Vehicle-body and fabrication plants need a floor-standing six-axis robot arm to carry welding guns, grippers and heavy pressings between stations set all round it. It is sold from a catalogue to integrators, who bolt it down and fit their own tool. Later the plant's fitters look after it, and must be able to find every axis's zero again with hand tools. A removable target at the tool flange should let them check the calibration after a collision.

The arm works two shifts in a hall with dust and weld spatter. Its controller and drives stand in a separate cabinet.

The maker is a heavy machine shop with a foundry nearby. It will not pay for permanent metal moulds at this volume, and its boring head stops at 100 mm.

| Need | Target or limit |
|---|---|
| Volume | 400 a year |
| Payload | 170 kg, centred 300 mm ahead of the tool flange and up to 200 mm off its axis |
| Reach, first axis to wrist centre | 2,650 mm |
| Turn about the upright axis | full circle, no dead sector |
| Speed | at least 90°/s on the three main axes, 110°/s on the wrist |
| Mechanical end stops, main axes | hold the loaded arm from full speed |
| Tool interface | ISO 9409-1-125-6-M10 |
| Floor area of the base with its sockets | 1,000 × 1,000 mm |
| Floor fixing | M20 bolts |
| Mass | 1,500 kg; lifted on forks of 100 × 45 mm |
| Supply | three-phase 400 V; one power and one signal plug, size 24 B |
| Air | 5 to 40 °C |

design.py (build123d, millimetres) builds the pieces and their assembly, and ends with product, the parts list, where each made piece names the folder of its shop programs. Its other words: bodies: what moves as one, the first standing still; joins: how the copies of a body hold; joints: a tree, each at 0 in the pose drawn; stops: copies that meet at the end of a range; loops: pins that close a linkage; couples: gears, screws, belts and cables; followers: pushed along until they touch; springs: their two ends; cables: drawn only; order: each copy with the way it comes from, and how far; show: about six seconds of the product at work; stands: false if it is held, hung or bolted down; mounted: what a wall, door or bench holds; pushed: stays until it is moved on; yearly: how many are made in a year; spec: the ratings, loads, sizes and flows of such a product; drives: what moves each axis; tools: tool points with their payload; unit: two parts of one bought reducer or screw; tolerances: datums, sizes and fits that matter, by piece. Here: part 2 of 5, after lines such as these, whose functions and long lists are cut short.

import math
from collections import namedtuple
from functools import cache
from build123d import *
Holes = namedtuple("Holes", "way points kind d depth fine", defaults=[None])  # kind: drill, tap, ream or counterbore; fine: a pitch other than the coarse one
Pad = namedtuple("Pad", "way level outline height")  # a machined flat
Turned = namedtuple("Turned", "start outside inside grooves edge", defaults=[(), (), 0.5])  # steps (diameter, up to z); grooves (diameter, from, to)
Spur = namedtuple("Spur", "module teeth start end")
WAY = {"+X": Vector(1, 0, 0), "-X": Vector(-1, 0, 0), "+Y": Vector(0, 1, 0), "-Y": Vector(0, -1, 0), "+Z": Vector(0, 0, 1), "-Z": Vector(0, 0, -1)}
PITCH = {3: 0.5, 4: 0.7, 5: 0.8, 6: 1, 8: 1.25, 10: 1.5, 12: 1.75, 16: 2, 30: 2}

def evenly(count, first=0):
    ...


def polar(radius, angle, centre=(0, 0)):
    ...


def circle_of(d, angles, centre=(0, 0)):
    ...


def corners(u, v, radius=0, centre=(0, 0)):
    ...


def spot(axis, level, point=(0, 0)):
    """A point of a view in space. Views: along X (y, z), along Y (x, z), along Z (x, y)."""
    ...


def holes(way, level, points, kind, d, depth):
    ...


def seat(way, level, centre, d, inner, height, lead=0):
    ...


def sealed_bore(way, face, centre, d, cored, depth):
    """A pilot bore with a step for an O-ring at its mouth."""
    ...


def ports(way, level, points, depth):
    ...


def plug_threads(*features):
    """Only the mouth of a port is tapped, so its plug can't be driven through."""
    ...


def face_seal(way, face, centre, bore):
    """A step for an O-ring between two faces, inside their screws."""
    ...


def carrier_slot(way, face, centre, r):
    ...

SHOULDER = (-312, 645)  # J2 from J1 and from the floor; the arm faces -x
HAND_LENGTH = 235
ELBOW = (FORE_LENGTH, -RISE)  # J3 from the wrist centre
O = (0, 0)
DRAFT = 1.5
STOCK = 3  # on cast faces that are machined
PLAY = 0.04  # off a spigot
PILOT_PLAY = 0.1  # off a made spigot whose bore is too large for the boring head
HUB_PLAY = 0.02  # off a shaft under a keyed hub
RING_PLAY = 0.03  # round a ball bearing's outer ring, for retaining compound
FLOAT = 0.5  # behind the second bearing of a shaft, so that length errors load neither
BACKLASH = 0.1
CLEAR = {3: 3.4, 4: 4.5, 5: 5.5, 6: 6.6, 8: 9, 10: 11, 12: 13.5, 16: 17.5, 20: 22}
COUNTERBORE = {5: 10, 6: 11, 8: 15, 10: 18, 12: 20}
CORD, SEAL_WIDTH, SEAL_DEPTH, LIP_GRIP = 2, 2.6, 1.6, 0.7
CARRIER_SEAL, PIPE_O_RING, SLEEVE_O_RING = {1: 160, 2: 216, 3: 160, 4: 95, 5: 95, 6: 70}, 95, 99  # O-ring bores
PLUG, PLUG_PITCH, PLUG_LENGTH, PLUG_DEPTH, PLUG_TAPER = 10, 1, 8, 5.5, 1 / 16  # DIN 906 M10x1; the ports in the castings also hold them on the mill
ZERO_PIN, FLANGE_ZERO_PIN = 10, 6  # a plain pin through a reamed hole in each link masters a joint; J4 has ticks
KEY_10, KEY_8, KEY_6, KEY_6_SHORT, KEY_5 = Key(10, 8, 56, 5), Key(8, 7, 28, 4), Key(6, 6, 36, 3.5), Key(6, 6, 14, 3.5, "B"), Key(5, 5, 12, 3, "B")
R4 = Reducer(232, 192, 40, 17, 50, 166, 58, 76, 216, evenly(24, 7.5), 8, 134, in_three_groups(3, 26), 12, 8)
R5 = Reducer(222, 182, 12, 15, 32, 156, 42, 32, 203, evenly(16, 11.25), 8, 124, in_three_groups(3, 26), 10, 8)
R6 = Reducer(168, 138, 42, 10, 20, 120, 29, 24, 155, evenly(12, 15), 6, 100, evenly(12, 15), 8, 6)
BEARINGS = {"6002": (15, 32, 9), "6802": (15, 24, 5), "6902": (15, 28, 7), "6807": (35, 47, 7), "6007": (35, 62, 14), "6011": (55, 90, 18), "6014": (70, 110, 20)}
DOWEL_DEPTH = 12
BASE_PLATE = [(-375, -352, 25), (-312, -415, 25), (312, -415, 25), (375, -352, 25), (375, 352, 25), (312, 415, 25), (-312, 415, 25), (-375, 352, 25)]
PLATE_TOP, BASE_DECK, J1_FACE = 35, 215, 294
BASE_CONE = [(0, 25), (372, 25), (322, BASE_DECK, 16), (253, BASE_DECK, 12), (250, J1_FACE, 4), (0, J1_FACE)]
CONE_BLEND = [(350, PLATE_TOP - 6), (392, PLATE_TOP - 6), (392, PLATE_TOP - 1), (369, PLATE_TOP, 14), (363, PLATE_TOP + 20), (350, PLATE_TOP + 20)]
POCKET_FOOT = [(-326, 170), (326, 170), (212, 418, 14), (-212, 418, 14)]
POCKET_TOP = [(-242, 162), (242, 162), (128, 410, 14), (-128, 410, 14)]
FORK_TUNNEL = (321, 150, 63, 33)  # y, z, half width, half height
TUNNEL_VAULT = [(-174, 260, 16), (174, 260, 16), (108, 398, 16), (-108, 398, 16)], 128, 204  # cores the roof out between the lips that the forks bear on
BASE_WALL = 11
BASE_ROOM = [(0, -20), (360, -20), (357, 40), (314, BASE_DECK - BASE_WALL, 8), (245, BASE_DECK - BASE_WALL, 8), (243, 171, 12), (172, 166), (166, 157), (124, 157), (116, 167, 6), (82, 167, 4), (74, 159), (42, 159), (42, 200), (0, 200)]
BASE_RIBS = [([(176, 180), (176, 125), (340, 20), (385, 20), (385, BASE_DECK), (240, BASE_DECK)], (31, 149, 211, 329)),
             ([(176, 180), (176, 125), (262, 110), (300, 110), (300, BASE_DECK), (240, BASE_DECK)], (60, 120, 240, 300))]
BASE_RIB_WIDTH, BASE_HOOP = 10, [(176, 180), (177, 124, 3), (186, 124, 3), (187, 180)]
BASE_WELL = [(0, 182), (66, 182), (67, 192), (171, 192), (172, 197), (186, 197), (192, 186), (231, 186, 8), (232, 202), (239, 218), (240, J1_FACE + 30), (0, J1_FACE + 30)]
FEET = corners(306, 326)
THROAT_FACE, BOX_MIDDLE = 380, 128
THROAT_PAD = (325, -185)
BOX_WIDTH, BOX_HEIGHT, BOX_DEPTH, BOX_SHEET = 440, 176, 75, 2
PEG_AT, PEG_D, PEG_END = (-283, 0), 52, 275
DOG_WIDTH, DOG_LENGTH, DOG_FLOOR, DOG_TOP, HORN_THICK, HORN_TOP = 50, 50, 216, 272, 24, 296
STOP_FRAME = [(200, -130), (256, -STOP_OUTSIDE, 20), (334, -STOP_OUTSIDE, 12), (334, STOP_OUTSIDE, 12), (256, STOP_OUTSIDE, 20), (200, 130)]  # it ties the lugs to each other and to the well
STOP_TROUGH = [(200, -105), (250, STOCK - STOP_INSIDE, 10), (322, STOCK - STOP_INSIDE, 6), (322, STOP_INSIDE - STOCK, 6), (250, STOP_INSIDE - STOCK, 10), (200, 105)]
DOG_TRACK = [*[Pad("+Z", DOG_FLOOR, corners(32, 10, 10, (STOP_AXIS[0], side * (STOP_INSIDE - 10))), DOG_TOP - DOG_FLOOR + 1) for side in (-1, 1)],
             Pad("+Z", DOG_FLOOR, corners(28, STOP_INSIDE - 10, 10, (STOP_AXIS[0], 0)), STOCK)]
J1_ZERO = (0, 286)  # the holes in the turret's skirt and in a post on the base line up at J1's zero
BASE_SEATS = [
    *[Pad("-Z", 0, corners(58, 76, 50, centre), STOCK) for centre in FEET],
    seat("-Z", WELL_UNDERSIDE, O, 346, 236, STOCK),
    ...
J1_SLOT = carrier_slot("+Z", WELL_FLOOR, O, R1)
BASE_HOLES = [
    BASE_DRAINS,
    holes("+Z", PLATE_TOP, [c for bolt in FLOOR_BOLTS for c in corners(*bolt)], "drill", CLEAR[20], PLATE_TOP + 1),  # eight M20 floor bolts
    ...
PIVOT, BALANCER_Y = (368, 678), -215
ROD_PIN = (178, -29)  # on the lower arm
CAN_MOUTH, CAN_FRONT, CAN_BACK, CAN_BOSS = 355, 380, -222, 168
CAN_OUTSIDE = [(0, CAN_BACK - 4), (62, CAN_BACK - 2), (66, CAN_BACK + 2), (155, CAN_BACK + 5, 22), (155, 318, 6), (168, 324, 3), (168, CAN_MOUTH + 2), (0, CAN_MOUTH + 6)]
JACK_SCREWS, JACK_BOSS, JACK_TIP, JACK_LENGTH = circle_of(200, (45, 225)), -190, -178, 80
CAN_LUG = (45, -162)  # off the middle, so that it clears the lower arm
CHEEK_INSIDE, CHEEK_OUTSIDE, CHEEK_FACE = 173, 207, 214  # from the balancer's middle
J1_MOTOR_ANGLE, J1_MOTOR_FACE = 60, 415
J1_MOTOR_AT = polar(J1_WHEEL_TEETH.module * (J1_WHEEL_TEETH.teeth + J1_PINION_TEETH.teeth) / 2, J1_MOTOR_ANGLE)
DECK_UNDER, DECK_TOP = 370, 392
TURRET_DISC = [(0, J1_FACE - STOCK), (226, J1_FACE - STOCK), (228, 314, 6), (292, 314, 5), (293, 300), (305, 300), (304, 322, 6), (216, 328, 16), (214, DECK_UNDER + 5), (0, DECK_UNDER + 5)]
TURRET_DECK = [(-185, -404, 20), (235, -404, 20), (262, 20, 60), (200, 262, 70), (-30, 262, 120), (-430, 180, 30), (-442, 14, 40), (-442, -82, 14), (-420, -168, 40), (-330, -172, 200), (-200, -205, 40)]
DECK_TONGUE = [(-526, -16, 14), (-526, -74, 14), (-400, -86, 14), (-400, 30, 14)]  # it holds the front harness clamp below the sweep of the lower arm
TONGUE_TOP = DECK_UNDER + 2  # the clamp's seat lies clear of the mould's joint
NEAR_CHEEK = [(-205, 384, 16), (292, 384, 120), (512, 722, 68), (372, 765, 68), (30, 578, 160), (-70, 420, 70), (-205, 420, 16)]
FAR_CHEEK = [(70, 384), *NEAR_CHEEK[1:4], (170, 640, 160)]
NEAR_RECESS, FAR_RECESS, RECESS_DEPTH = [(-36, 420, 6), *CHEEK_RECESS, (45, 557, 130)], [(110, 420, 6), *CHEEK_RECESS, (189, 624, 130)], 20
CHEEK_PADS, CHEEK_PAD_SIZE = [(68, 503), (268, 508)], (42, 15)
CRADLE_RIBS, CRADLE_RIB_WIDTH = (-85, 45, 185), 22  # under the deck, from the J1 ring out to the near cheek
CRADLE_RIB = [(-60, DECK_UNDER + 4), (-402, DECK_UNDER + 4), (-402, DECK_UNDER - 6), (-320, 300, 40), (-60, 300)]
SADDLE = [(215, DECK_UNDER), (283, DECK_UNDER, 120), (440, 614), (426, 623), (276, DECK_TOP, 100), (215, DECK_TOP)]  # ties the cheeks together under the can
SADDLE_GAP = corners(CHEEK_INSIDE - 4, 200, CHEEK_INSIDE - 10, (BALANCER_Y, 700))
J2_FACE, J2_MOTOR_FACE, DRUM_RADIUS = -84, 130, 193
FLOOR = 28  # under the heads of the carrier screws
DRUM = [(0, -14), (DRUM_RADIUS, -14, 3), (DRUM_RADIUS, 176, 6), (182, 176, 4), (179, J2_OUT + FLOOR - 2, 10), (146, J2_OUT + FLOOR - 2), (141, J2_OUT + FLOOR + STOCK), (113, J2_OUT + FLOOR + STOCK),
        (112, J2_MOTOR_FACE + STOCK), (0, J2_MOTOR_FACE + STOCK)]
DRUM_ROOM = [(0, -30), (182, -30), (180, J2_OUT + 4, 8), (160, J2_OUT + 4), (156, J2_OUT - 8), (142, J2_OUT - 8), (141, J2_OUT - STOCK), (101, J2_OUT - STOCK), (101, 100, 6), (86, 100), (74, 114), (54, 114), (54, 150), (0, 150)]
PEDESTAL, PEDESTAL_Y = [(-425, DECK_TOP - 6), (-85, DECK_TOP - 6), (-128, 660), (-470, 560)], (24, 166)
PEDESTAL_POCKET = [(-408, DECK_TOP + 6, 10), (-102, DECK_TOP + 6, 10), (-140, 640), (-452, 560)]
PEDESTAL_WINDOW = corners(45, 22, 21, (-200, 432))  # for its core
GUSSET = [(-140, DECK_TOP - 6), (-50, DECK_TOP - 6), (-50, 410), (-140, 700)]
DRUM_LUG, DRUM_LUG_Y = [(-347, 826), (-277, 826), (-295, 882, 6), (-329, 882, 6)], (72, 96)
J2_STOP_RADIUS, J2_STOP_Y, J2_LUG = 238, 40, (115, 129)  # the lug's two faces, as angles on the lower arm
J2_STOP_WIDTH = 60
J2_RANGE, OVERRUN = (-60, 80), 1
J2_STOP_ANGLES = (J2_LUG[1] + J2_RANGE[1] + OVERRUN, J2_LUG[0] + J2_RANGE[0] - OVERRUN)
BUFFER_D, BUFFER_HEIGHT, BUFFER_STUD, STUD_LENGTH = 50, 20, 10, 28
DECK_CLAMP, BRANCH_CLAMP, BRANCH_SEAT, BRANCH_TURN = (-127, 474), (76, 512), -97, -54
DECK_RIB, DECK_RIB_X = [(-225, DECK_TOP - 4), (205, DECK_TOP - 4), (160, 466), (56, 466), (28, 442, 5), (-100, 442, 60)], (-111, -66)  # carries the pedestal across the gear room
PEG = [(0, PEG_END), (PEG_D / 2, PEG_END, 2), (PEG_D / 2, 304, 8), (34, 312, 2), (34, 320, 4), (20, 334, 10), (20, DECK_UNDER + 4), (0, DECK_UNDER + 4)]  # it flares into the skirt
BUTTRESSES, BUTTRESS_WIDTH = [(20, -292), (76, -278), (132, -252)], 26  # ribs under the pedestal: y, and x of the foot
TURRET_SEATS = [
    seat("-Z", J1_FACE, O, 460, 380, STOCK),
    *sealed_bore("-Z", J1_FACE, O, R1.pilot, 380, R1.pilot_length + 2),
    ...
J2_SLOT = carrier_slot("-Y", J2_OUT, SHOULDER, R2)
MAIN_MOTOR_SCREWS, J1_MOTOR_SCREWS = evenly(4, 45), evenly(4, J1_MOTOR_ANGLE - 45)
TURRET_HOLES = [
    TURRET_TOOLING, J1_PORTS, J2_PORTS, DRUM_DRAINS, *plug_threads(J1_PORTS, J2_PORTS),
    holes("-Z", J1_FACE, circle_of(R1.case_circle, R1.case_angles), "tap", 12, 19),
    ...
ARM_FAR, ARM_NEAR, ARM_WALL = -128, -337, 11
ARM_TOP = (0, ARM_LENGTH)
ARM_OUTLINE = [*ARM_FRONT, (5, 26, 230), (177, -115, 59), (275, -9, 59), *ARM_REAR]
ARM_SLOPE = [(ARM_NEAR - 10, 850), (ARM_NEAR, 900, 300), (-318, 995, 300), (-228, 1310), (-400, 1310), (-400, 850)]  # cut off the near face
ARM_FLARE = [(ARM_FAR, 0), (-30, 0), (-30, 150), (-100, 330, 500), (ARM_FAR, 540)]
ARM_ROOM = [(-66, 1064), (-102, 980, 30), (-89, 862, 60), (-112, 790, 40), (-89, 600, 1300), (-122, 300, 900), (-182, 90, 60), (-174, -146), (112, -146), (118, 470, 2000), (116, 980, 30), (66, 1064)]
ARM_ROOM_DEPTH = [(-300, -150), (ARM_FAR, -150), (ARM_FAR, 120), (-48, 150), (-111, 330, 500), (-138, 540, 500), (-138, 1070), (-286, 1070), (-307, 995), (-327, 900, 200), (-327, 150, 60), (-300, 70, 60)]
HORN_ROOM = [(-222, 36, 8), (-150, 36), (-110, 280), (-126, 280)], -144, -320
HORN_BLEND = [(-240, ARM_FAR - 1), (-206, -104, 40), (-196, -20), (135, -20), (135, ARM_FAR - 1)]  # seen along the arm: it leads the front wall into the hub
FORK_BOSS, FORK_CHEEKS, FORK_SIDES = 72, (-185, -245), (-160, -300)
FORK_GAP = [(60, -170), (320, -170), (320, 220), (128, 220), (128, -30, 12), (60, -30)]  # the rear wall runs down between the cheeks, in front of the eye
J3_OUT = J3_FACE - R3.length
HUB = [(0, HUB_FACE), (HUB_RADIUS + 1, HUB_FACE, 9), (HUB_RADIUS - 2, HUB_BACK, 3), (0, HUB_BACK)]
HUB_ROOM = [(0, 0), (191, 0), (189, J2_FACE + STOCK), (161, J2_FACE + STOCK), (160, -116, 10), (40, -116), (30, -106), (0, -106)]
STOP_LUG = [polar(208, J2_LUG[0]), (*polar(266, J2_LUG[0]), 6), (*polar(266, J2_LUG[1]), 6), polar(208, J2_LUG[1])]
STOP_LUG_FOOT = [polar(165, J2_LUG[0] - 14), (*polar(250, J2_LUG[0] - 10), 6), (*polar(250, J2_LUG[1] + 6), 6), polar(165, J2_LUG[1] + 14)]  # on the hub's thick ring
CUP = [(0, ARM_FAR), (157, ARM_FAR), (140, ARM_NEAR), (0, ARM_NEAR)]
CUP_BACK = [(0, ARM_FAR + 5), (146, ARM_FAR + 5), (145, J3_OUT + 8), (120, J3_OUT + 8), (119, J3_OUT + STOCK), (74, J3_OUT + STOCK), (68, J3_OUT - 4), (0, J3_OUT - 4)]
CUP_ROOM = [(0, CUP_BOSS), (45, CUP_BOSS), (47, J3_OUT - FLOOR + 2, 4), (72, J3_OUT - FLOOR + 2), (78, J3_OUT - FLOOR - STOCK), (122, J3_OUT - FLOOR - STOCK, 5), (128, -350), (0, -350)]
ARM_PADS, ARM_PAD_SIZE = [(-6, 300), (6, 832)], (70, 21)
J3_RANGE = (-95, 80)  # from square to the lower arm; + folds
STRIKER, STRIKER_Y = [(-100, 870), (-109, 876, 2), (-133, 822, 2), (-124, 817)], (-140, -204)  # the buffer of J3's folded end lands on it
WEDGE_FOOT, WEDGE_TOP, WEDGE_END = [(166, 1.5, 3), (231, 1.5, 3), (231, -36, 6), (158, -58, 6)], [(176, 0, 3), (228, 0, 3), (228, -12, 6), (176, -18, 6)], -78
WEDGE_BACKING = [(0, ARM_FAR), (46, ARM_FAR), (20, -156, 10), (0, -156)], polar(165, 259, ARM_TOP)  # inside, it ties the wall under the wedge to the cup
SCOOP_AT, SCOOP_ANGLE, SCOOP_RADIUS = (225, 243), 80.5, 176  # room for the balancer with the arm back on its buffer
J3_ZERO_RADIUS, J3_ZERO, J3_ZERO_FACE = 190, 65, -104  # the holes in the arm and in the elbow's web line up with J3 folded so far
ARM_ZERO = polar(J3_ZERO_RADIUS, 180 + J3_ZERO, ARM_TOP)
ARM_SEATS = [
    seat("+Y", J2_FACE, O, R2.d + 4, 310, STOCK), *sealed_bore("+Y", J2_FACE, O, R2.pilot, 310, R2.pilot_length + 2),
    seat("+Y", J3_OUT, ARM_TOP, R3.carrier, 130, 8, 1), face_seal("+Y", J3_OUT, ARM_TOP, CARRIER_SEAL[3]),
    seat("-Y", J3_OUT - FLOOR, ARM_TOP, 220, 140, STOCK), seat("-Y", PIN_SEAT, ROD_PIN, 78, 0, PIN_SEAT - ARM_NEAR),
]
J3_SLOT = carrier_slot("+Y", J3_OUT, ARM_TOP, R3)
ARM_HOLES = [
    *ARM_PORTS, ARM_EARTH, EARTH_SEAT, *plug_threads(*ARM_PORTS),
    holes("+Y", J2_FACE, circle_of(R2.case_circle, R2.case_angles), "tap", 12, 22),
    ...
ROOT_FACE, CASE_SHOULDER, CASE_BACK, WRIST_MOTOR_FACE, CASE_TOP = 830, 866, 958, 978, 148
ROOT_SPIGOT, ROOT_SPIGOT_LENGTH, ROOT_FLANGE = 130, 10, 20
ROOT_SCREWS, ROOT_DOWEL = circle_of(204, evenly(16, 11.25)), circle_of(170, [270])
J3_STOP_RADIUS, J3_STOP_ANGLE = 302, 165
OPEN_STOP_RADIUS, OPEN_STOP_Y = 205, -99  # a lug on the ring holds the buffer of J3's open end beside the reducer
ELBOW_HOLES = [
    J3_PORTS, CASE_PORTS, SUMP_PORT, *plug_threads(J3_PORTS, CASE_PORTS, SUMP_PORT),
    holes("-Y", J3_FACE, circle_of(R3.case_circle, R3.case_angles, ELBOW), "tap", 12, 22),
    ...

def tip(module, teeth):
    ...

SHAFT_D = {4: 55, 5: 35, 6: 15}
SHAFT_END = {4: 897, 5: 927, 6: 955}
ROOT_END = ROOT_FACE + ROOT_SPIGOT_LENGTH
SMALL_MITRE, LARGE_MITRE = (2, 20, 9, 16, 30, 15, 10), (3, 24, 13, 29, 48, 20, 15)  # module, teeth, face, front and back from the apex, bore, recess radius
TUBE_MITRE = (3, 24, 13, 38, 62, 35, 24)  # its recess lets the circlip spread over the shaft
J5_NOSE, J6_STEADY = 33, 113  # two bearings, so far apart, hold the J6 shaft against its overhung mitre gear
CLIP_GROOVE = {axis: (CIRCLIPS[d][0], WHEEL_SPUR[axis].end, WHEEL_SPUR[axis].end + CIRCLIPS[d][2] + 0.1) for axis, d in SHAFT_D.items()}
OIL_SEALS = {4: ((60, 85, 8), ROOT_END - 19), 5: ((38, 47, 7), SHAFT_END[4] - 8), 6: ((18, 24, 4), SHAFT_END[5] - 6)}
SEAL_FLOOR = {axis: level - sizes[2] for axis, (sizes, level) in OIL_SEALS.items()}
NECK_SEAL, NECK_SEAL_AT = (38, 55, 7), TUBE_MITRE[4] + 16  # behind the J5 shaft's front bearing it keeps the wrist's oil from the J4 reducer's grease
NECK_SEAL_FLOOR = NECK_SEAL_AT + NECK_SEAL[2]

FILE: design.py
SHAFTS = {
    4: Turned(304, [(55 - HUB_PLAY, 374), (55, 402), (60, ROOT_END - 18), (55, ROOT_END), (55 - HUB_PLAY, SHAFT_END[4])], [(44, SEAL_FLOOR[5]), (47 + RING_PLAY, SHAFT_END[4])], [CLIP_GROOVE[4]]),
    5: Turned(J5_NOSE, [(35 - HUB_PLAY, TUBE_MITRE[4]), (35, TUBE_MITRE[4] + 14), (38, SHAFT_END[4] - 7), (35, SHAFT_END[4]), (35 - HUB_PLAY, SHAFT_END[5])],
              [(28 + RING_PLAY, J5_NOSE + 7), (24 + RING_PLAY, J6_STEADY + 5 + FLOAT), (21, SEAL_FLOOR[6]), (24 + RING_PLAY, SHAFT_END[5])], [(33, TUBE_MITRE[3] - 1.6, TUBE_MITRE[3]), CLIP_GROOVE[5]], 0.3),
    6: Turned(SMALL_MITRE[3] + 0.5, [(15 - HUB_PLAY, J5_NOSE), (15, J6_STEADY + 5), (18, SHAFT_END[5] - 5), (15, SHAFT_END[5]), (15 - HUB_PLAY, SHAFT_END[6])], (), [CLIP_GROOVE[6]], 0.3),
}
FRONT_KEY = {4: (KEY_8, 336), 5: (KEY_6_SHORT, 51), 6: (KEY_5, 22)}
J6_SHAFT_HOLES = [holes("-Z", SHAFTS[6].start, [O], "tap", 5, 12)]
# Foil under the cartridges' flanges and behind the neck sleeve sets the mitres' backlash; it is not drawn
MITRE_SHIM = Turned(SMALL_MITRE[4], [(17.8, J5_NOSE)], [(15.1, J5_NOSE)], edge=0.2)
BEARING_SPACER = Turned(J5_NOSE + 7, [(18, J6_STEADY)], [(15.1, J6_STEADY)], edge=0.2)

# ---------------------------------------------------------------- forearm and collar, along z from the wrist centre; x is the far side, y up
J4_FACE, COLLAR_FRONT, WRIST_FACE, COLLAR_RADIUS = 328, 223, 237, 103
J4_OUT = J4_FACE - R4.length
FOREARM_OUTSIDE = [(0, J4_FACE - 6), (116, J4_FACE - STOCK), (116, 382, 8), (84, 418, 30), (62, 450, 40), (62, 690, 20), (70, 700, 6), (72, 752, 50), (90, ROOT_FACE - ROOT_FLANGE - 4, 3),
                   (117, ROOT_FACE - ROOT_FLANGE - STOCK), (117, ROOT_FACE + 2), (68, ROOT_FACE + 3.5), (68, ROOT_END + 2), (0, ROOT_END + 4)]
FOREARM_WALL, J4_SEAL = 383, (SHAFT_D[4], 80, 8)  # they keep the reducer's grease out of the tube
ROOT_WASHER = (10.5, 20, 2)  # ISO 7089
FOREARM_ROOM = [(0, J4_FACE - 50), (93, J4_FACE - 47), (93, FOREARM_WALL, 5), (36, FOREARM_WALL), (36, FOREARM_WALL + 14), (74, FOREARM_WALL + 14, 4), (48, 445, 40), (48, 700, 40), (56, 760, 40), (60, 800, 8), (40, 808), (40, ROOT_END + 50), (0, ROOT_END + 52)]
FOREARM_PADS, FOREARM_PAD_TOP = (468, 728), 84
BADGE_AT, BADGE_SIZE = 615, (58, 12)
ZERO_PAD, ZERO_FLAT, ZERO_TOP = 119, 100, 132
ZERO_TICK = {"fixed": 307, "moving": 293}
ZERO_SCREWS = {"fixed": [(-10, 356), (10, 356)], "moving": [(-10, 256), (10, 256)]}
ZERO_OUTLINE = {"fixed": [(-22, 378, 4), (-22, 334, 4), (-11, 332, 7), (-11, 301, 2), (11, 301, 2), (11, 332, 7), (22, 334, 4), (22, 378, 4)],
                "moving": [(22, 240, 4), (22, 276, 4), (11, 280, 7), (11, 299, 2), (-11, 299, 2), (-11, 280, 7), (-22, 276, 4), (-22, 240, 4)]}
FOREARM_SEATS = [
    seat("-Z", J4_FACE, O, 240, 0, 8), *sealed_bore("-Z", J4_FACE, O, R4.pilot, 0, R4.pilot_length + 1), seat("-Z", FOREARM_WALL + J4_SEAL[2] + 1, O, J4_SEAL[1], 0, J4_SEAL[2] + 1, 1),
    seat("+Z", ROOT_END, O, 150, 0, 6), seat("+Z", ROOT_FACE, O, 240, ROOT_SPIGOT - PILOT_PLAY, ROOT_SPIGOT_LENGTH, -1), seat("+Z", ROOT_END - 18, O, 90 + RING_PLAY, 0, 18, 0.5),
    seat("+Z", SEAL_FLOOR[4], O, OIL_SEALS[4][0][1], 0, ROOT_END - 18 - SEAL_FLOOR[4], 0.5), seat("-Z", ROOT_FACE - ROOT_FLANGE, O, 240, 182, 8),
]
J4_PORTS = [ports(way, side * R4.d / 2, [(0, FOREARM_WALL - 11)], 26) for way, side in (("+X", 1), ("-Y", -1))]
FOREARM_HOLES = [
    *J4_PORTS, *plug_threads(*J4_PORTS),
    holes("-Z", J4_FACE, circle_of(R4.case_circle, R4.case_angles), "tap", 8, 21),
    holes("+Z", ROOT_FACE, ROOT_SCREWS, "drill", CLEAR[10], ROOT_FLANGE + 4),
    holes("+Z", ROOT_FACE, ROOT_DOWEL, "ream", 8, DOWEL_DEPTH + 1),
    holes("-X", -ZERO_PAD, ZERO_SCREWS["fixed"], "tap", 5, 12),
    holes("+Y", FOREARM_PAD_TOP, [(x, z) for z in FOREARM_PADS for x in (-20, 20)], "tap", 8, 12),
]
SLEEVE_PILOT, NECK_BORE, SLEEVE_LAND = 104, 80, 128
COLLAR_SCREWS, COLLAR_DOWEL = circle_of(186, evenly(16, 11.25)), circle_of(170, [90])
ADAPTER = Turned(WRIST_FACE, [(2 * COLLAR_RADIUS, 299)], [(SLEEVE_PILOT, WRIST_FACE + 5), (80, J4_OUT - SEAL_DEPTH), (CARRIER_SEAL[4] + 2 * SEAL_WIDTH, J4_OUT), (R4.carrier, J4_OUT + 6), (195, 299)])
J4_SLOT = carrier_slot("+Z", J4_OUT, O, R4)
JACKING_HOLES = holes("-Z", WRIST_FACE, circle_of(R4.out_circle, (120, 240, 347)), "tap", 8, 36)
ADAPTER_HOLES = [
    JACKING_HOLES,
    holes("-Z", WRIST_FACE, circle_of(R4.out_circle, R4.out_angles), "drill", CLEAR[12], 34),
    holes("-Z", WRIST_FACE, circle_of(R4.out_circle, R4.out_angles), "counterbore", COUNTERBORE[12], 13),
    holes("-Z", WRIST_FACE, COLLAR_SCREWS, "tap", 8, 13),
    holes("-Z", WRIST_FACE, COLLAR_DOWEL, "ream", 8, DOWEL_DEPTH),
    holes("-X", -ZERO_FLAT, ZERO_SCREWS["moving"], "tap", 5, 12),
]
NECK_SLEEVE = Turned(TUBE_MITRE[4], [(75, SLEEVE_LAND), (NECK_BORE - PLAY, WRIST_FACE - 5), (SLEEVE_PILOT - PILOT_PLAY, WRIST_FACE + 5)], [(62 + RING_PLAY, TUBE_MITRE[4] + 14), (NECK_SEAL[1], NECK_SEAL_FLOOR), (52, 102), (66, WRIST_FACE + 5)], edge=1)

# ---------------------------------------------------------------- wrist body: J5 along y
J5_FACE, CARTRIDGE_FACE, CARTRIDGE_BORE = 66, -82, 45
J5_OUT = J5_FACE + R5.length
NECK = [(0, 0), (49, 0), (50, 110, 200), (61, COLLAR_FRONT - 5, 14), (COLLAR_RADIUS, COLLAR_FRONT - 2), (COLLAR_RADIUS, WRIST_FACE + 2), (0, WRIST_FACE + 5)]
NECK_ROOM = [(0, 24), (40.5, 26), (40.5, SLEEVE_LAND - 2), (37.5, SLEEVE_LAND + 2), (37.5, 158), (43, 164), (50, 205, 20), (43, 222), (43, WRIST_FACE + 40), (0, WRIST_FACE + 42)]
KNUCKLE = [(0, CARTRIDGE_FACE - 4), (42, CARTRIDGE_FACE - 2), (43, -50), (51, -49, 6), (51, 22, 6), (76, 27, 6), (78, 38, 3), (95, 40, 4), (96, 49), (112, 51, 2), (112, J5_FACE + 2), (0, J5_FACE + 5)]
KNUCKLE_ROOM = [(0, -122), (19, -120), (19, -31), (41, -31, 8), (41, 55), (88, 55), (88, 100), (0, 103)]
NECK_MARK = (186, 62)  # along the neck, height of its pad
J5_ZERO, J5_ZERO_FACE = (108, 0), -61  # the holes in the neck and in the tilt housing's lug line up with the wrist straight
TILT_JOURNAL, TILT_BORE, TILT_WIDTH = BEARINGS["6014"]  # 31 kN static, against 12.7 kN at the wrist's peak moment
TILT_SHOULDER, TILT_SEAL = CARTRIDGE_FACE + TILT_WIDTH, (80, 100, 7)
TILT_SEAL_AT, TILT_BOSS = TILT_SHOULDER + 1, TILT_SHOULDER + TILT_SEAL[2] + 1
CARTRIDGE_SCREWS = circle_of(57, evenly(4, 45))
SLEEVE_SEAT = seat("+X", SLEEVE_LAND - 2, O, NECK_BORE, 70, 36, 0.5)
WRIST_SEATS = [
    SLEEVE_SEAT,
    seat("+Y", J5_FACE, O, 230, 170, STOCK + 1), *sealed_bore("+Y", J5_FACE, O, R5.pilot, 78, R5.pilot_length + 2),
    seat("-Y", CARTRIDGE_FACE, O, 90, 0, STOCK + 1), seat("-Y", TILT_SHOULDER, O, 90, TILT_JOURNAL, TILT_WIDTH, -0.5), seat("-Y", TILT_BOSS + 1, O, 90, TILT_SEAL[0], TILT_BOSS + 1 - TILT_SHOULDER, -0.5),
    seat("-Y", -30, O, CARTRIDGE_BORE, 34, 52, 0.5),
    seat("+X", WRIST_FACE, O, 212, 80, STOCK + 2), *sealed_bore("+X", WRIST_FACE, O, SLEEVE_PILOT, 80, 5 + SEAL_DEPTH),  # an O-ring on its floor presses the sleeve against the collar
    seat("-X", COLLAR_FRONT, O, 212, 170, 6),
]
KNUCKLE_PORTS = [ports(way, -51, [O], 14) for way in ("-Z", "-X")]
WRIST_HOLES = [
    *KNUCKLE_PORTS, *plug_threads(*KNUCKLE_PORTS),
    holes("-Y", J5_ZERO_FACE, [J5_ZERO], "ream", ZERO_PIN, 12),
    holes("+Y", J5_FACE, circle_of(R5.case_circle, R5.case_angles), "tap", 8, 19),
    holes("-Y", CARTRIDGE_FACE, CARTRIDGE_SCREWS, "tap", 5, 12),
    holes("+X", WRIST_FACE, COLLAR_SCREWS, "drill", CLEAR[8], 19),
    holes("+X", WRIST_FACE, COLLAR_DOWEL, "ream", 8, 19),
    holes("+Z", NECK_MARK[1], [(NECK_MARK[0] + dx, 0) for dx in (-13, 13)], "tap", 4, 7),
]
# bevel cartridges, along z from the gears' apex
CARTRIDGE = Turned(32, [(CARTRIDGE_BORE - PLAY, -CARTRIDGE_FACE), (76, 88)], [(32 + RING_PLAY, 39), (27, 79 - FLOAT), (32 + RING_PLAY, 88)])
CARTRIDGE_HOLES = [holes("+Z", 88, CARTRIDGE_SCREWS, "drill", CLEAR[5], 7)]
SIDE_SPUR = Spur(2, 50, 95, 109)
LAY = SIDE_SPUR.module * SIDE_SPUR.teeth
SIDE_GEAR = Turned(88, [(20, 89), (30, SIDE_SPUR.start), (tip(*SIDE_SPUR[:2]), SIDE_SPUR.end)], [(15, SIDE_SPUR.end)], edge=0.3)
CROSS_SHAFT = Turned(SMALL_MITRE[3] + 0.5, [(15 - HUB_PLAY, 30), (15, 39), (19, 79), (15, 88), (15 - HUB_PLAY, SIDE_SPUR.end - 0.5)], edge=0.3)
CROSS_KEYS = (22, 103)
CROSS_HOLES = [holes("-Z", CROSS_SHAFT.start, [O], "tap", 5, 12), holes("+Z", SIDE_SPUR.end - 0.5, [O], "tap", 5, 12)]

# ---------------------------------------------------------------- tilt housing: the flange lies toward -x
J6_FACE = -178
J6_OUT = J6_FACE - R6.length
TILT_INSIDE, COVER_FACE, COVER_THICK, TILT_FOOT, FOOT_HALF = -66, -118, 10, 90, 63
TILT_CHEEK = corners(LAY / 2 + 74, 74, 74, (-LAY / 2, 0))
GEAR_ROOM = corners(LAY / 2 + 58, 58, 58, (-LAY / 2, 0))
TILT_LUG = [(60, -26), (128, -14, 8), (128, 14, 8), (60, 26)]
TILT_BLOCK = [(-100, -52, 10), (-44, -87, 14), (60, -87, 14), (TILT_FOOT + STOCK, -FOOT_HALF, 4), (TILT_FOOT + STOCK, FOOT_HALF, 4), (60, 87, 14), (-44, 87, 14), (-100, 52, 10)]
TILT_BLOCK_BACK = -130
TILT_CONE = [(0, -LAY + 6), (27, -LAY + 4), (62, TILT_BLOCK_BACK + 5), (74, TILT_BLOCK_BACK - 5), (0, TILT_BLOCK_BACK - 5)]
TILT_ROOM = [(0, -LAY + 18), (14, -LAY + 16), (23, -LAY), (26, -LAY - 12), (26, -138), (66, -138), (66, -220), (0, -222)]
COVER_TIP = -204  # its notch lines up with the hole in the tool flange's rim at J6's zero
COVER_OUTLINE = [(74, -74, 74), (74, 74, 74), (-150, 74, 62), (-172, 20, 6), (COVER_TIP, 12, 6), (COVER_TIP, -12, 6), (-172, -20, 6), (-150, -74, 62)]
COVER_SCREWS = circle_of(130, (-72, -24, 24, 72)) + [(-36, 65), (-36, -65)] + circle_of(130, (88, 134, 180, 226, 272), (-LAY, 0))
COVER_PLUG = (-128, -14)
FOOT_SCREWS, FOOT_DOWELS = corners(11, 49, 0, (-152, 0)) + [(-163, -30), (-163, 30)], [(-143, -29), (-143, 29)]  # they carry J5's torque
TILT_SEATS = [
    Pad("-Y", COVER_FACE, corners(LAY / 2 + 78, 78, 78, (-LAY / 2, 0)), STOCK),
    seat("-Y", CARTRIDGE_FACE, O, TILT_BORE + 4, 90, STOCK + 2), seat("-Y", CARTRIDGE_FACE, (-LAY, 0), 100, 34, STOCK),
    seat("-Y", TILT_SHOULDER, O, TILT_BORE + RING_PLAY, 90, TILT_WIDTH, 0.5), seat("-Y", TILT_BOSS + 1, O, TILT_SEAL[1], 90, TILT_BOSS + 1 - TILT_SHOULDER, 0.5), seat("-Y", -10, (-LAY, 0), CARTRIDGE_BORE, 0, 72, 0.5),
    Pad("+Y", TILT_FOOT, corners(34, FOOT_HALF + 10, 10, (-156, 0)), STOCK),
    seat("-X", J6_FACE, O, 230, 126, STOCK), *sealed_bore("-X", J6_FACE, O, R6.pilot, 46, R6.pilot_length + 1),
]
J6_PORT, J6_PORT_FACE = (-110, 0), 50
TILT_PORTS = [*[ports(way, side * J6_PORT_FACE, [J6_PORT], 30) for way, side in (("+Z", 1), ("-Z", -1))], ports("-Z", -74, [(-66, -102)], 22)]
TILT_HOLES = [
    *TILT_PORTS, *plug_threads(*TILT_PORTS),
    holes("-Y", COVER_FACE, COVER_SCREWS, "tap", 6, 14),
    holes("-Y", CARTRIDGE_FACE, [(u - LAY, v) for u, v in CARTRIDGE_SCREWS], "tap", 5, 12),
    holes("-Y", -112, [J5_ZERO], "ream", ZERO_PIN, 22),
    holes("+Y", TILT_FOOT, FOOT_SCREWS, "tap", 10, 18),
    holes("+Y", TILT_FOOT, FOOT_DOWELS, "ream", 12, DOWEL_DEPTH),
    holes("-X", J6_FACE, circle_of(R6.case_circle, R6.case_angles), "tap", 6, 12),
]
COVER_RECESS = 1.5

COVER_PORT = holes("-Y", COVER_FACE - COVER_THICK + COVER_RECESS, [COVER_PLUG], "tap", PLUG, COVER_THICK + 1)._replace(fine=PLUG_PITCH)
COVER_HOLES = [
    COVER_PORT,
    holes("-Y", COVER_FACE - COVER_THICK, COVER_SCREWS, "drill", CLEAR[6], COVER_THICK + 1),
    holes("-Y", COVER_FACE - COVER_THICK, COVER_SCREWS, "counterbore", COUNTERBORE[6], 6),
    holes("-Y", COVER_FACE - COVER_THICK, [COVER_PLUG], "counterbore", 20, COVER_RECESS),
    holes("-Y", COVER_FACE - COVER_THICK, [(COVER_TIP, 0), (COVER_TIP + 14, 0)], "drill", FLANGE_ZERO_PIN, COVER_THICK + 1),
]
SIDE_PLATE = [(88, -88, 88), (88, 88, 88), (-7, 88, 88), (-178, FOOT_HALF + 2, 10), (-178, -FOOT_HALF - 2, 10), (-7, -88, 88)]
SIDE_INSIDE, SIDE_OUTSIDE, SIDE_FOOT_HEADS = J5_OUT - 6, 124, 105
SIDE_SEATS = [seat("-Y", J5_OUT, O, R5.carrier, 0, 6, 1), face_seal("-Y", J5_OUT, O, CARRIER_SEAL[5])._replace(inner=0), Pad("-Y", TILT_FOOT, corners(32, FOOT_HALF + 9, 10, (-152, 0)), STOCK)]
J5_SLOT = carrier_slot("-Y", J5_OUT, O, R5)
SIDE_TOOLING = holes("+Y", SIDE_OUTSIDE, [(-94, -38), (-94, 38)], "tap", 8, 25)  # they hold the casting on the mill
SIDE_PORT = ports("+Y", SIDE_OUTSIDE, [O], 18)
SIDE_THREAD = plug_threads(SIDE_PORT)
SIDE_HOLES = [
    SIDE_TOOLING, SIDE_PORT, *SIDE_THREAD,
    holes("-Y", J5_OUT, circle_of(R5.out_circle, R5.out_angles), "drill", CLEAR[10], 17),
    holes("-Y", TILT_FOOT, FOOT_SCREWS, "drill", CLEAR[10], 35),
    holes("-Y", TILT_FOOT, FOOT_DOWELS, "ream", 12, DOWEL_DEPTH + 1),
    holes("+Y", SIDE_OUTSIDE, circle_of(R5.out_circle, R5.out_angles), "counterbore", COUNTERBORE[10], 5),
    holes("+Y", SIDE_OUTSIDE, FOOT_SCREWS, "counterbore", COUNTERBORE[10], SIDE_OUTSIDE - SIDE_FOOT_HEADS),
]
END_CAP, END_CAP_SEAT = (30, 8), HAND_LENGTH - 17
# ISO 9409-1-125-6-M10: register 160 h8, bore 80 H7, six M10 and a 10 H7 dowel hole on 125; along z from the wrist centre
TOOL_FLANGE = Turned(-J6_OUT - 8, [(160, HAND_LENGTH)],
                     [(R6.carrier, -J6_OUT), (CARRIER_SEAL[6] + 2 * SEAL_WIDTH, SEAL_DEPTH - J6_OUT), (END_CAP[0], END_CAP_SEAT), (24, HAND_LENGTH - 8), (80, HAND_LENGTH)])
TOOL_SCREWS, TOOL_DOWEL = circle_of(125, evenly(6)), circle_of(125, [90])
J6_SLOT = carrier_slot("-Z", -J6_OUT, O, R6)
FLANGE_HOLES = [
    holes("+Z", HAND_LENGTH, circle_of(R6.out_circle, R6.out_angles), "drill", CLEAR[8], 29),
    holes("+Z", HAND_LENGTH, circle_of(R6.out_circle, R6.out_angles), "counterbore", COUNTERBORE[8], 10),
    holes("+Z", HAND_LENGTH, TOOL_SCREWS, "tap", 10, 18),
    holes("+Z", HAND_LENGTH, TOOL_DOWEL, "ream", 10, 12),
    holes("-X", -80, [(0, -COVER_TIP)], "ream", FLANGE_ZERO_PIN, 12),
]

# ---------------------------------------------------------------- calibration frame, along z from the flange
FRAME_PLATE, FRAME_SHEET = corners(125, 110, 3, (0, 25)), 8
FRAME_TUBE, FRAME_WALL, LEG_LENGTH, FRAME_BACK = 30, 2, 474, 119
LEGS = [(-109, FRAME_BACK), (109, FRAME_BACK)]
RUNG_AT, RUNG_SECTION = 105, (20, 30)
FOOT_LENGTH, FOOT_SECTION, FOOT_AT = 256, (50, 15), 110
FOOT_HOLES = [holes("-Y", -FOOT_SECTION[1] / 2, [(0, FOOT_LENGTH / 2)], "tap", 8, 18), holes("-X", -FOOT_SECTION[0] / 2, [(0, 8), (0, FOOT_LENGTH - 8)], "drill", 6, 15)]
GAUGE_WIDTH, GAUGE_HEIGHT = 40, 14
GAUGE_SECTION = [(-33, -14), (-25, -14), (-25, 0), (15, 0), (15, GAUGE_HEIGHT), (-15, GAUGE_HEIGHT), (-15, 6), (-33, 6)]  # its lip hooks over the foot
GAUGE_HOLES = [holes("+Z", GAUGE_HEIGHT, [O], "drill", CLEAR[8], GAUGE_HEIGHT + 1)]

# ---------------------------------------------------------------- harness
BASE_SLEEVE, SLEEVE, J2_SLEEVE = 50, 42, 32  # soft wraps round loose leads, which bend one by one
BRACKET_SHEET = 10
CONNECTORS = {40: 46, 23: 27, 17: 21}  # round connector: its coupling nut
POWER_LEAD, ENCODER_LEAD, EARTH_LEAD = {1: 17, 2: 20, 3: 17, 4: 12, 5: 12, 6: 12}, 7, 6  # diameters
ROBOT_FLEX = "robot-flex torsion cable, PUR jacket, class 6 strands, 90 C, +-180 degrees a metre"  # every power and encoder lead


# ---------------------------------------------------------------- sketching
def rounded_corners(points):
    """For each corner of an outline: where its arc starts, its middle and its end."""
    flat = [Vector(*point[:2]) for point in points]
    arcs = []
    for before, corner, after, point in zip(flat[-1:] + flat[:-1], flat, flat[1:] + flat[:1], points):
        radius = point[2] if len(point) > 2 else 0
        back, on = (before - corner).normalized(), (after - corner).normalized()
        half = math.radians(back.get_angle(on)) / 2
        reach = radius / math.tan(half)
        arcs.append((corner + back * reach, corner + (back + on).normalized() * (radius / math.sin(half) - radius), corner + on * reach) if radius else (corner, corner, corner))
    return arcs


def inset(points, by):
    """The outline that runs so far inside this one."""
    flat = [Vector(*point[:2]) for point in points]
    hand = math.copysign(1, sum(a.cross(b).Z for a, b in zip(flat, flat[1:] + flat[:1])))
    moved = []
    for before, corner, after, point in zip(flat[-1:] + flat[:-1], flat, flat[1:] + flat[:1], points):
        first, second = (Vector(0, 0, hand).cross(side.normalized()) for side in (corner - before, after - corner))
        at = corner + (first + second) * (by / (1 + first.dot(second)))
        moved.append((at.X, at.Y, max(point[2] - math.copysign(1, hand * first.cross(second).Z) * by, 2) if any(point[2:]) else 0))
    return moved


def outline(points):
    """A sketch of lines and tangent arcs."""
    arcs = rounded_corners(points)
    with BuildSketch() as sketch:
        with BuildLine():
            for (start, middle, end), (following, _, _) in zip(arcs, arcs[1:] + arcs[:1]):
                if (end - start).length > 1e-6:
                    ThreePointArc(start, middle, end)
                if (following - end).length > 1e-6:
                    Line(end, following)
        make_face()
    return sketch.sketch.face()


def view(axis, level):
    return {"X": Plane.YZ.offset(level), "Y": Plane.XZ.offset(-level), "Z": Plane.XY.offset(level)}[axis[-1]]


def facing(way, origin):
    """A plane whose z is that way, with x along the first direction of the view."""
    if isinstance(way, str):
        return Plane(origin, x_dir=(0, 1, 0) if way[1] == "X" else (1, 0, 0), z_dir=WAY[way])
    return Plane(origin, x_dir=(0, 1, 0), z_dir=way)


def slab(axis, points, start, end, draft=0, edge=0):
    """An outline extruded from one level to another, with draft, its far edge rounded."""
    way = WAY["+" + axis] * math.copysign(1, end - start)
    with BuildPart() as part:
        face = view(axis, start) * outline(points)
        extrude(face if face.normal_at().dot(way) > 0 else -face, abs(end - start), taper=draft)
        if edge:
            fillet(part.faces().sort_by(Axis((0, 0, 0), way))[-1].edges(), edge)
    return part.part


def blend(axis, first, start, second, end, edge=0):
    """A ruled loft between two outlines, its far edge rounded."""
    with BuildPart() as part:
        loft([view(axis, start) * outline(first), view(axis, end) * outline(second)], ruled=True)
        if edge:
            fillet(part.faces().sort_by(Axis((0, 0, 0), WAY["+" + axis] * (end - start)))[-1].edges(), edge)
    return part.part


def drafted(axis, points, start, end, edge=0):
    return blend(axis, points, start, inset(points, abs(end - start) * math.tan(math.radians(DRAFT))), end, edge)


def spun(axis, profile, centre=O):
    """A profile of (radius, level) revolved about an axis."""
    with BuildPart() as part:
        revolve(Plane.XZ * outline(profile), Axis.Z)
    return facing("+" + axis, spot(axis, 0, centre)) * part.part


def boss(axis, centre, d, start, end, taper=0):
    return spun(axis, [(0, start), (d / 2, start), (d / 2 - taper, end), (0, end)], centre)


def ring(inner, outer, start, end):
    return spun("Z", [(inner / 2, start), (outer / 2, start), (outer / 2, end), (inner / 2, end)])


# ---------------------------------------------------------------- machined features
def drill_size(feature):
    """Diameter and full depth of the drill that opens a hole."""
    if feature.kind == "tap":
        pitch = feature.fine or PITCH[feature.d]
        return round(feature.d - pitch + 0.001, 1), feature.depth + 2 * pitch
    return (round(feature.d - 0.15, 2), feature.depth + 0.5) if feature.kind == "ream" else (feature.d, feature.depth)


def hole_cutters(features):
    cutters = []
    for feature in features:
        d, depth = drill_size(feature)
        point = 0 if feature.kind == "counterbore" else d / 2 / math.tan(math.radians(70 if d < 25 else 59))
        widened = [(feature.d / 2, -feature.depth), (d / 2, -feature.depth)] if d < feature.d else []
        cutter = spun("Z", [(0, 0), (feature.d / 2, 0), *widened, (d / 2, -depth), (0, -depth - point)])
        cutters += [facing(feature.way, at) * cutter for at in feature.points]
    return cutters


def seat_cutter(feature):
    if isinstance(feature, Pad):
        return slab(feature.way[1], feature.outline, feature.level, feature.level + feature.height * (1 if feature.way[0] == "+" else -1))
    outer, inner, top, lead = feature.d / 2, feature.inner / 2, feature.height, feature.lead
    mouth = [(outer, top - lead), (outer + lead, top)] if lead > 0 else [(outer, top)]
    spigot = [(inner + lead, top), (inner, top + lead)] if lead < 0 else [(inner, top)]
    return facing(feature.way, feature.floor) * spun("Z", [(inner, 0), (outer, 0), *mouth, *spigot])


def machined(blank, seats=(), drilled=()):
    with BuildPart() as part:
        add(blank)
        for feature in seats:
            add(seat_cutter(feature), mode=Mode.SUBTRACT)
        if drilled:
            add(hole_cutters(drilled), mode=Mode.SUBTRACT)
    return part.part


def contour(turned, inside=False):
    """The (radius, z) line of a turned piece's outside or bore, with a lead-in chamfer on every proud corner."""
    steps, sign, line, z = turned.inside if inside else turned.outside, -1 if inside else 1, [], turned.start
    for k, (d, end) in enumerate(steps):
        proud = [not 0 <= n < len(steps) or sign * (d - steps[n][0]) > 4 * turned.edge for n in (k - 1, k + 1)]
        line += [(d / 2 - sign * turned.edge, z), (d / 2, z + turned.edge)] if proud[0] else [(d / 2, z)]
        line += [(d / 2, end - turned.edge), (d / 2 - sign * turned.edge, end)] if proud[1] else [(d / 2, end)]
        z = end
    return line


def turned_piece(turned, drilled=(), keys=()):
    outside = contour(turned)
    bore = contour(turned, inside=True) or [(0, turned.start), (0, outside[-1][1])]
    with BuildPart() as part:
        revolve(Plane.XZ * outline(outside + bore[::-1]), Axis.Z)
        for d, start, end in turned.grooves:
            add(ring(d, diameter_at(turned, (start + end) / 2), start, end), mode=Mode.SUBTRACT)
        for key, z in keys:
            with BuildSketch(Plane.YZ.offset(round(diameter_at(turned, z)) / 2 - key.sunk)):
                with Locations((0, z)):
                    SlotOverall(keyseat_length(key), key.width, rotation=90)
            extrude(amount=key.height, mode=Mode.SUBTRACT)
        if drilled:
            add(hole_cutters(drilled), mode=Mode.SUBTRACT)
    return part.part


def diameter_at(turned, z):
    return next(d for d, end in turned.outside if z <= end)


def keyseat_length(key):
    return key.length if key.form == "A" else key.length + key.width


def keyway_reach(bore, key):
    return bore / 2 + key.height - key.sunk + 0.3


def keyway(bore, key, start, end):
    return slab("Z", corners(keyway_reach(bore, key) / 2, key.width / 2, 0, (keyway_reach(bore, key) / 2, 0)), start, end)


def flank(module, teeth):
    """(radius, half angle of the tooth) from root to tip of a 20 degree involute."""
    pitch = module * teeth / 2
    base, root = pitch * math.cos(math.radians(20)), pitch - 1.25 * module
    involute = lambda r: math.tan(math.acos(min(base / r, 1))) - math.acos(min(base / r, 1))
    radii = [root + k * (pitch + module - root) / 5 for k in range(6)]
    return [(r, math.degrees((math.pi * module / 2 - BACKLASH) / (2 * pitch) + involute(pitch) - involute(r))) for r in radii]


def toothed(teeth, side):
    """A sketch of a wheel with a tooth on +x."""
    rising, falling = [polar(r, -a) for r, a in side], [polar(r, a) for r, a in side[::-1]]
    with BuildLine() as tooth:
        Spline(*rising)
        Line(rising[-1], falling[0])
        Spline(*falling)
        Line(falling[-1], polar(side[0][0], 360 / teeth - side[0][1]))
    return Face(Wire([edge.rotate(Axis.Z, angle) for angle in evenly(teeth) for edge in tooth.edges()]))


def spur_gear(blank, spur, key=None, drilled=()):
    rim = spur.module * (spur.teeth - 3)
    with BuildPart() as part:
        with BuildSketch(Plane.XY.offset(spur.start)):
            add(toothed(spur.teeth, flank(spur.module, spur.teeth)))
            Circle(rim / 2 - 1, mode=Mode.SUBTRACT)
        extrude(amount=spur.end - spur.start)
        add(turned_piece(blank._replace(outside=[(min(d, rim), end) for d, end in blank.outside]), drilled))
        if key:
            add(keyway(blank.inside[0][0], key, blank.start, blank.inside[0][1]), mode=Mode.SUBTRACT)
    return part.part


def stop_plane(centre, y, radius, angle, turn):
    """The seat of a buffer whose face lies on the radius at that angle and looks round the axis in the sense of turn."""
    way = Vector(spot("Y", 0, polar(1, angle + 90 * turn)))
    return facing(way, Vector(spot("Y", y, polar(radius, angle, centre))) - way * BUFFER_HEIGHT)


J2_STOPS = [stop_plane(SHOULDER, J2_STOP_Y, J2_STOP_RADIUS, angle, turn) for angle, turn in zip(J2_STOP_ANGLES, (-1, 1))]
J3_STOP = stop_plane(ELBOW, -172, J3_STOP_RADIUS, J3_STOP_ANGLE, 1)
J3_OPEN_STOP = stop_plane(ELBOW, OPEN_STOP_Y, OPEN_STOP_RADIUS, 0, -1)
TURRET_HOLES += [Holes(stop.z_dir, [tuple(stop.origin)], "tap", BUFFER_STUD, STUD_LENGTH + 2) for stop in J2_STOPS]
ELBOW_HOLES += [Holes(stop.z_dir, [tuple(stop.origin)], "tap", BUFFER_STUD, STUD_LENGTH + 2) for stop in (J3_STOP, J3_OPEN_STOP)]


# ---------------------------------------------------------------- castings
def cast_on(part, solid, radius):
    """A boss, pad or lug, with a blend round its root."""
    add(solid)
    fillet(part.edges(Select.NEW), radius)


@cache
def base_skin():
    with BuildPart() as foot:
        add(spun("Z", CONE_BLEND))
        add(slab("Z", inset(BASE_PLATE, 6), STOCK, BASE_DECK, 3), mode=Mode.INTERSECT)
    with BuildPart() as lugs:
        add(drafted("Z", STOP_FRAME, BASE_DECK - 5, DOG_TOP, 2))
        add(drafted("Z", STOP_TROUGH, DOG_TOP, BASE_DECK - 5), mode=Mode.SUBTRACT)
    with BuildPart() as part:
        add(slab("Z", BASE_PLATE, STOCK, PLATE_TOP, 3, 5))
        for turn in (0, 180):
            add(blend("Z", POCKET_FOOT, STOCK, POCKET_TOP, BASE_DECK, 9), rotation=(0, 0, turn))
        add(blend("Z", corners(100, BOX_WIDTH / 2 + 5, 6, (THROAT_FACE - 100, 0)), STOCK, corners(100, BOX_WIDTH / 2, 6, (THROAT_FACE - 100, 0)), BOX_MIDDLE + BOX_HEIGHT / 2 + 2))
        add(spun("Z", BASE_CONE))
        add(foot.part)
        add(lugs.part)
        cast_on(part, boss("Z", J1_ZERO, 32, BASE_DECK - 5, DOG_TOP, 3), 5)
        add(slab("Z", corners(40, 28, 5, THROAT_PAD), BASE_DECK, BASE_DECK + 10, 5))
        add(slab("Z", corners(24, 17, 4, THROAT_PAD), BASE_DECK, BASE_DECK + 30, 3, 2))
        for centre in FEET:
            add(slab("Z", corners(52, 70, 48, centre), STOCK, -STOCK, 10))
    return part.part


@cache
def base_cores():
    y, z, half_width, half_height = FORK_TUNNEL
    with BuildPart() as room:
        with PolarLocations(0, 2):
            add(blend("Z", inset(POCKET_FOOT, BASE_WALL), 0, inset(POCKET_TOP, BASE_WALL), BASE_DECK - BASE_WALL - 1))
        add(slab("Z", corners(90, BOX_WIDTH / 2 - 12, 12, (THROAT_FACE - 110, 0)), 14, BASE_DECK - BASE_WALL - 2, edge=10))
        add(boss("Z", O, 500, 150, BASE_DECK), mode=Mode.SUBTRACT)
        add(spun("Z", BASE_ROOM))
        add(slab("X", corners(186, 74, 15, (0, BOX_MIDDLE - 4)), THROAT_FACE - 40, THROAT_FACE + 40))
        for rib, angles in BASE_RIBS:
            for angle in angles:
                add(slab("Y", rib, -BASE_RIB_WIDTH / 2, BASE_RIB_WIDTH / 2), rotation=(0, 0, angle), mode=Mode.SUBTRACT)
        add(spun("Z", BASE_HOOP), mode=Mode.SUBTRACT)
        for side in (-1, 1):
            add(slab("X", corners(half_width + 24, half_height + 20, 12, (side * (y + 13), z + 9)), -400, 400), mode=Mode.SUBTRACT)
        add(spun("Z", BASE_WELL))
    with BuildPart() as tunnel:
        add(slab("X", corners(half_width, half_height, 8, (y, z)), -290, 290))
        add(slab("Z", *TUNNEL_VAULT, edge=6))
    return [room.part, Rot(Z=180) * tunnel.part, tunnel.part]


def casting(skin, cores):
    with BuildPart() as part:
        add(skin)
        for core in cores:
            add(core, mode=Mode.SUBTRACT)
    return part.part


def make_base():
    return machined(casting(base_skin(), base_cores()), [*BASE_SEATS, *DOG_TRACK, J1_SLOT], BASE_HOLES)


@cache
def turret_skin():
    near, far = BALANCER_Y - CHEEK_OUTSIDE, BALANCER_Y + CHEEK_OUTSIDE
    with BuildPart() as saddle:
        add(slab("Y", SADDLE, BALANCER_Y - CHEEK_INSIDE - 8, BALANCER_Y + CHEEK_INSIDE + 8))
        add(slab("X", SADDLE_GAP, 200, 500), mode=Mode.SUBTRACT)
    with BuildPart() as part:
        add(slab("Z", TURRET_DECK, DECK_UNDER, DECK_TOP, DRAFT, 5))
        add(slab("Z", DECK_TONGUE, TONGUE_TOP, TONGUE_TOP - 18, DRAFT, 5))
        for side, cheek, recess in ((-1, NEAR_CHEEK, NEAR_RECESS), (1, FAR_CHEEK, FAR_RECESS)):
            add(slab("Y", cheek, BALANCER_Y + side * CHEEK_INSIDE, BALANCER_Y + side * CHEEK_OUTSIDE, DRAFT, 9))
            add(slab("Y", recess, BALANCER_Y + side * CHEEK_INSIDE, BALANCER_Y + side * (CHEEK_INSIDE + RECESS_DEPTH), DRAFT, 4), mode=Mode.SUBTRACT)
            cast_on(part, boss("Y", PIVOT, 116, BALANCER_Y + side * (CHEEK_OUTSIDE - 4), BALANCER_Y + side * (CHEEK_FACE + 2), 4), 4)
        add(slab("X", [(near + 30, DECK_TOP - 4), (near + 75, DECK_TOP - 4), (near + 30, DECK_TOP + 20)], -170, 225))
        add(slab("X", [(far - 10, DECK_TOP - 4), (far + 24, DECK_TOP - 4), (far - 10, DECK_TOP + 36)], 62, 245))
        for centre in CHEEK_PADS:
            cast_on(part, slab("Y", corners(*CHEEK_PAD_SIZE, 9, centre), near + 1, near - 7, 10, 2), 3)
        add(saddle.part)
        add(spun("Z", TURRET_DISC))
        for x in CRADLE_RIBS:
            add(slab("X", CRADLE_RIB, x, x + CRADLE_RIB_WIDTH))
        add(spun("Z", PEG, PEG_AT))
        add(boss("Z", J1_ZERO, 26, 330, 299))
        add(slab("Z", [(*at, 26) for at in circle_of(266, J1_MOTOR_SCREWS, J1_MOTOR_AT)], DECK_TOP - 4, J1_MOTOR_FACE + STOCK, DRAFT))
        add(boss("Z", J1_MOTOR_AT, 136, 320, DECK_UNDER + 4))
        add(slab("Y", PEDESTAL, *PEDESTAL_Y))
        add(slab("Y", GUSSET, PEDESTAL_Y[1] - 18, PEDESTAL_Y[1]))
        add(slab("Y", PEDESTAL_POCKET, PEDESTAL_Y[0] + 18, PEDESTAL_Y[1] - 16), mode=Mode.SUBTRACT)
        add(slab("Y", PEDESTAL_WINDOW, PEDESTAL_Y[1] - 17, PEDESTAL_Y[1] + 1), mode=Mode.SUBTRACT)
        add(slab("X", DECK_RIB, *DECK_RIB_X))
        add(slab("X", corners(40, 49, 8, BRANCH_CLAMP), BRANCH_SEAT - 18, BRANCH_SEAT))
        for y, foot in BUTTRESSES:
            add(slab("Y", [(-130, 318), (-130, DECK_UNDER + 4), (foot - 110, DECK_UNDER + 4), (foot, 318)], y, y + BUTTRESS_WIDTH))
        add(boss("Y", SHOULDER, 2 * DRUM_RADIUS - 12, 0, 200), mode=Mode.SUBTRACT)
        add(spun("Y", DRUM, SHOULDER))
        cast_on(part, slab("Y", DRUM_LUG, *DRUM_LUG_Y[::-1], DRAFT, 3), 5)
        for stop, turn in zip(J2_STOPS, (-1, 1)):
            add(stop * slab("X", [(-30 * turn, 0), (62 * turn, 0), (80 * turn, -75), (-30 * turn, -30, 8)], -J2_STOP_WIDTH / 2, J2_STOP_WIDTH / 2))
    return part.part


@cache
def turret_cores():
    with BuildPart() as gear_room:
        add(spun("Z", [(0, 270), (194, 270), (194, DECK_UNDER, 8), (48, DECK_UNDER), (48, 430), (0, 430)]))
        add(boss("Z", J1_MOTOR_AT, 108, DECK_UNDER + 12, 430))
        add(boss("Z", J1_MOTOR_AT, 80, 318, 400))
    return [gear_room.part, spun("Y", DRUM_ROOM, SHOULDER)]


def make_turret():
    return machined(casting(turret_skin(), turret_cores()), [*TURRET_SEATS, J2_SLOT], TURRET_HOLES)


def scoop(grown=0):
    axis = facing(Vector(spot("Y", 0, polar(1, SCOOP_ANGLE))), spot("Y", BALANCER_Y, SCOOP_AT))
    return axis * spun("Z", [(0, -60 - grown), (100, -60 - grown), (SCOOP_RADIUS + grown, -18 - grown / 2, 20), (SCOOP_RADIUS + grown, 80, 100), (SCOOP_RADIUS - 14 + grown, 480), (0, 480)])


def stop_lug():
    with BuildPart() as part:
        add(blend("Y", STOP_LUG_FOOT, J2_FACE - 20, STOP_LUG, 6))
        add(slab("Y", STOP_LUG, 6, J2_STOP_Y + BUFFER_D / 2))
    return part.part

@cache
def arm_skin():
    with BuildPart() as flare:
        add(drafted("Y", ARM_OUTLINE, ARM_FAR, -28))
        add(slab("X", ARM_FLARE, -250, 140), mode=Mode.INTERSECT)
        add(slab("Z", HORN_BLEND, -10, 600), mode=Mode.INTERSECT)
    with BuildPart() as part:
        add(drafted("Y", ARM_OUTLINE, ARM_FAR, ARM_NEAR, 7))
        add(spun("Y", CUP, ARM_TOP))
        add(slab("X", ARM_SLOPE, -200, 200), mode=Mode.SUBTRACT)
        add(flare.part)
        add(slab("Y", STRIKER, *STRIKER_Y))
        add(scoop(), mode=Mode.SUBTRACT)
        add(spun("Y", HUB))
        add(stop_lug())
        cast_on(part, boss("Y", ARM_ZERO, 30, ARM_FAR - 2, J3_ZERO_FACE, 2), 3)
        add(Pos(spot("Y", 0, ARM_TOP)) * Rot(0, OVERRUN - J3_RANGE[0], 0) * blend("Y", WEDGE_FOOT, ARM_FAR, WEDGE_TOP, WEDGE_END))
        for centre in ARM_PADS:
            cast_on(part, slab("Y", corners(*ARM_PAD_SIZE, ARM_PAD_SIZE[1] - 1, centre), ARM_NEAR + 1, ARM_NEAR - 8, 10, 2), 4)
    return part.part


@cache
def arm_cores():
    with BuildPart() as room:
        for end in (-30, ARM_NEAR):
            add(drafted("Y", ARM_ROOM, ARM_FAR, end))
        add(slab("X", ARM_ROOM_DEPTH, -260, 200), mode=Mode.INTERSECT)
        add(slab("Y", *HORN_ROOM))
        add(spun("Y", HUB), mode=Mode.SUBTRACT)
        add(stop_lug(), mode=Mode.SUBTRACT)
        add(boss("Y", ARM_TOP, 316, J3_OUT - FLOOR - 8, 0), mode=Mode.SUBTRACT)
        add(spun("Y", *WEDGE_BACKING), mode=Mode.SUBTRACT)
        add(scoop(ARM_WALL), mode=Mode.SUBTRACT)
    with BuildPart() as fork:
        for side in FORK_SIDES:
            add(slab("Y", FORK_GAP, BALANCER_Y, side, edge=16))
        for root, cheek in zip((-150, -310), FORK_CHEEKS):
            add(boss("Y", ROD_PIN, FORK_BOSS + 16, root, cheek, 8), mode=Mode.SUBTRACT)
        add(boss("Y", ROD_PIN, 28, -150, ARM_NEAR - 1))
    return [room.part, fork.part, spun("Y", CUP_ROOM, ARM_TOP), spun("Y", HUB_ROOM), spun("Y", CUP_BACK, ARM_TOP)]


def make_lower_arm():
    return machined(casting(arm_skin(), arm_cores()), [*ARM_SEATS, J3_SLOT], ARM_HOLES)


@cache
def can_skin():
    with BuildPart() as part:
        add(spun("Z", CAN_OUTSIDE))
        cast_on(part, spun("Y", [(0, -CAN_BOSS - 4), (42, -CAN_BOSS - 2), (48, -140), (48, 140), (42, CAN_BOSS + 2), (0, CAN_BOSS + 4)]), 4)
        cast_on(part, blend("X", corners(12, 26, 4, CAN_LUG), 140, corners(10, 14, 4, CAN_LUG), 178, 3), 4)
        for at in JACK_SCREWS:
            add(boss("Z", at, 44, CAN_BACK + 8, CAN_BACK - STOCK, 4))
    return part.part
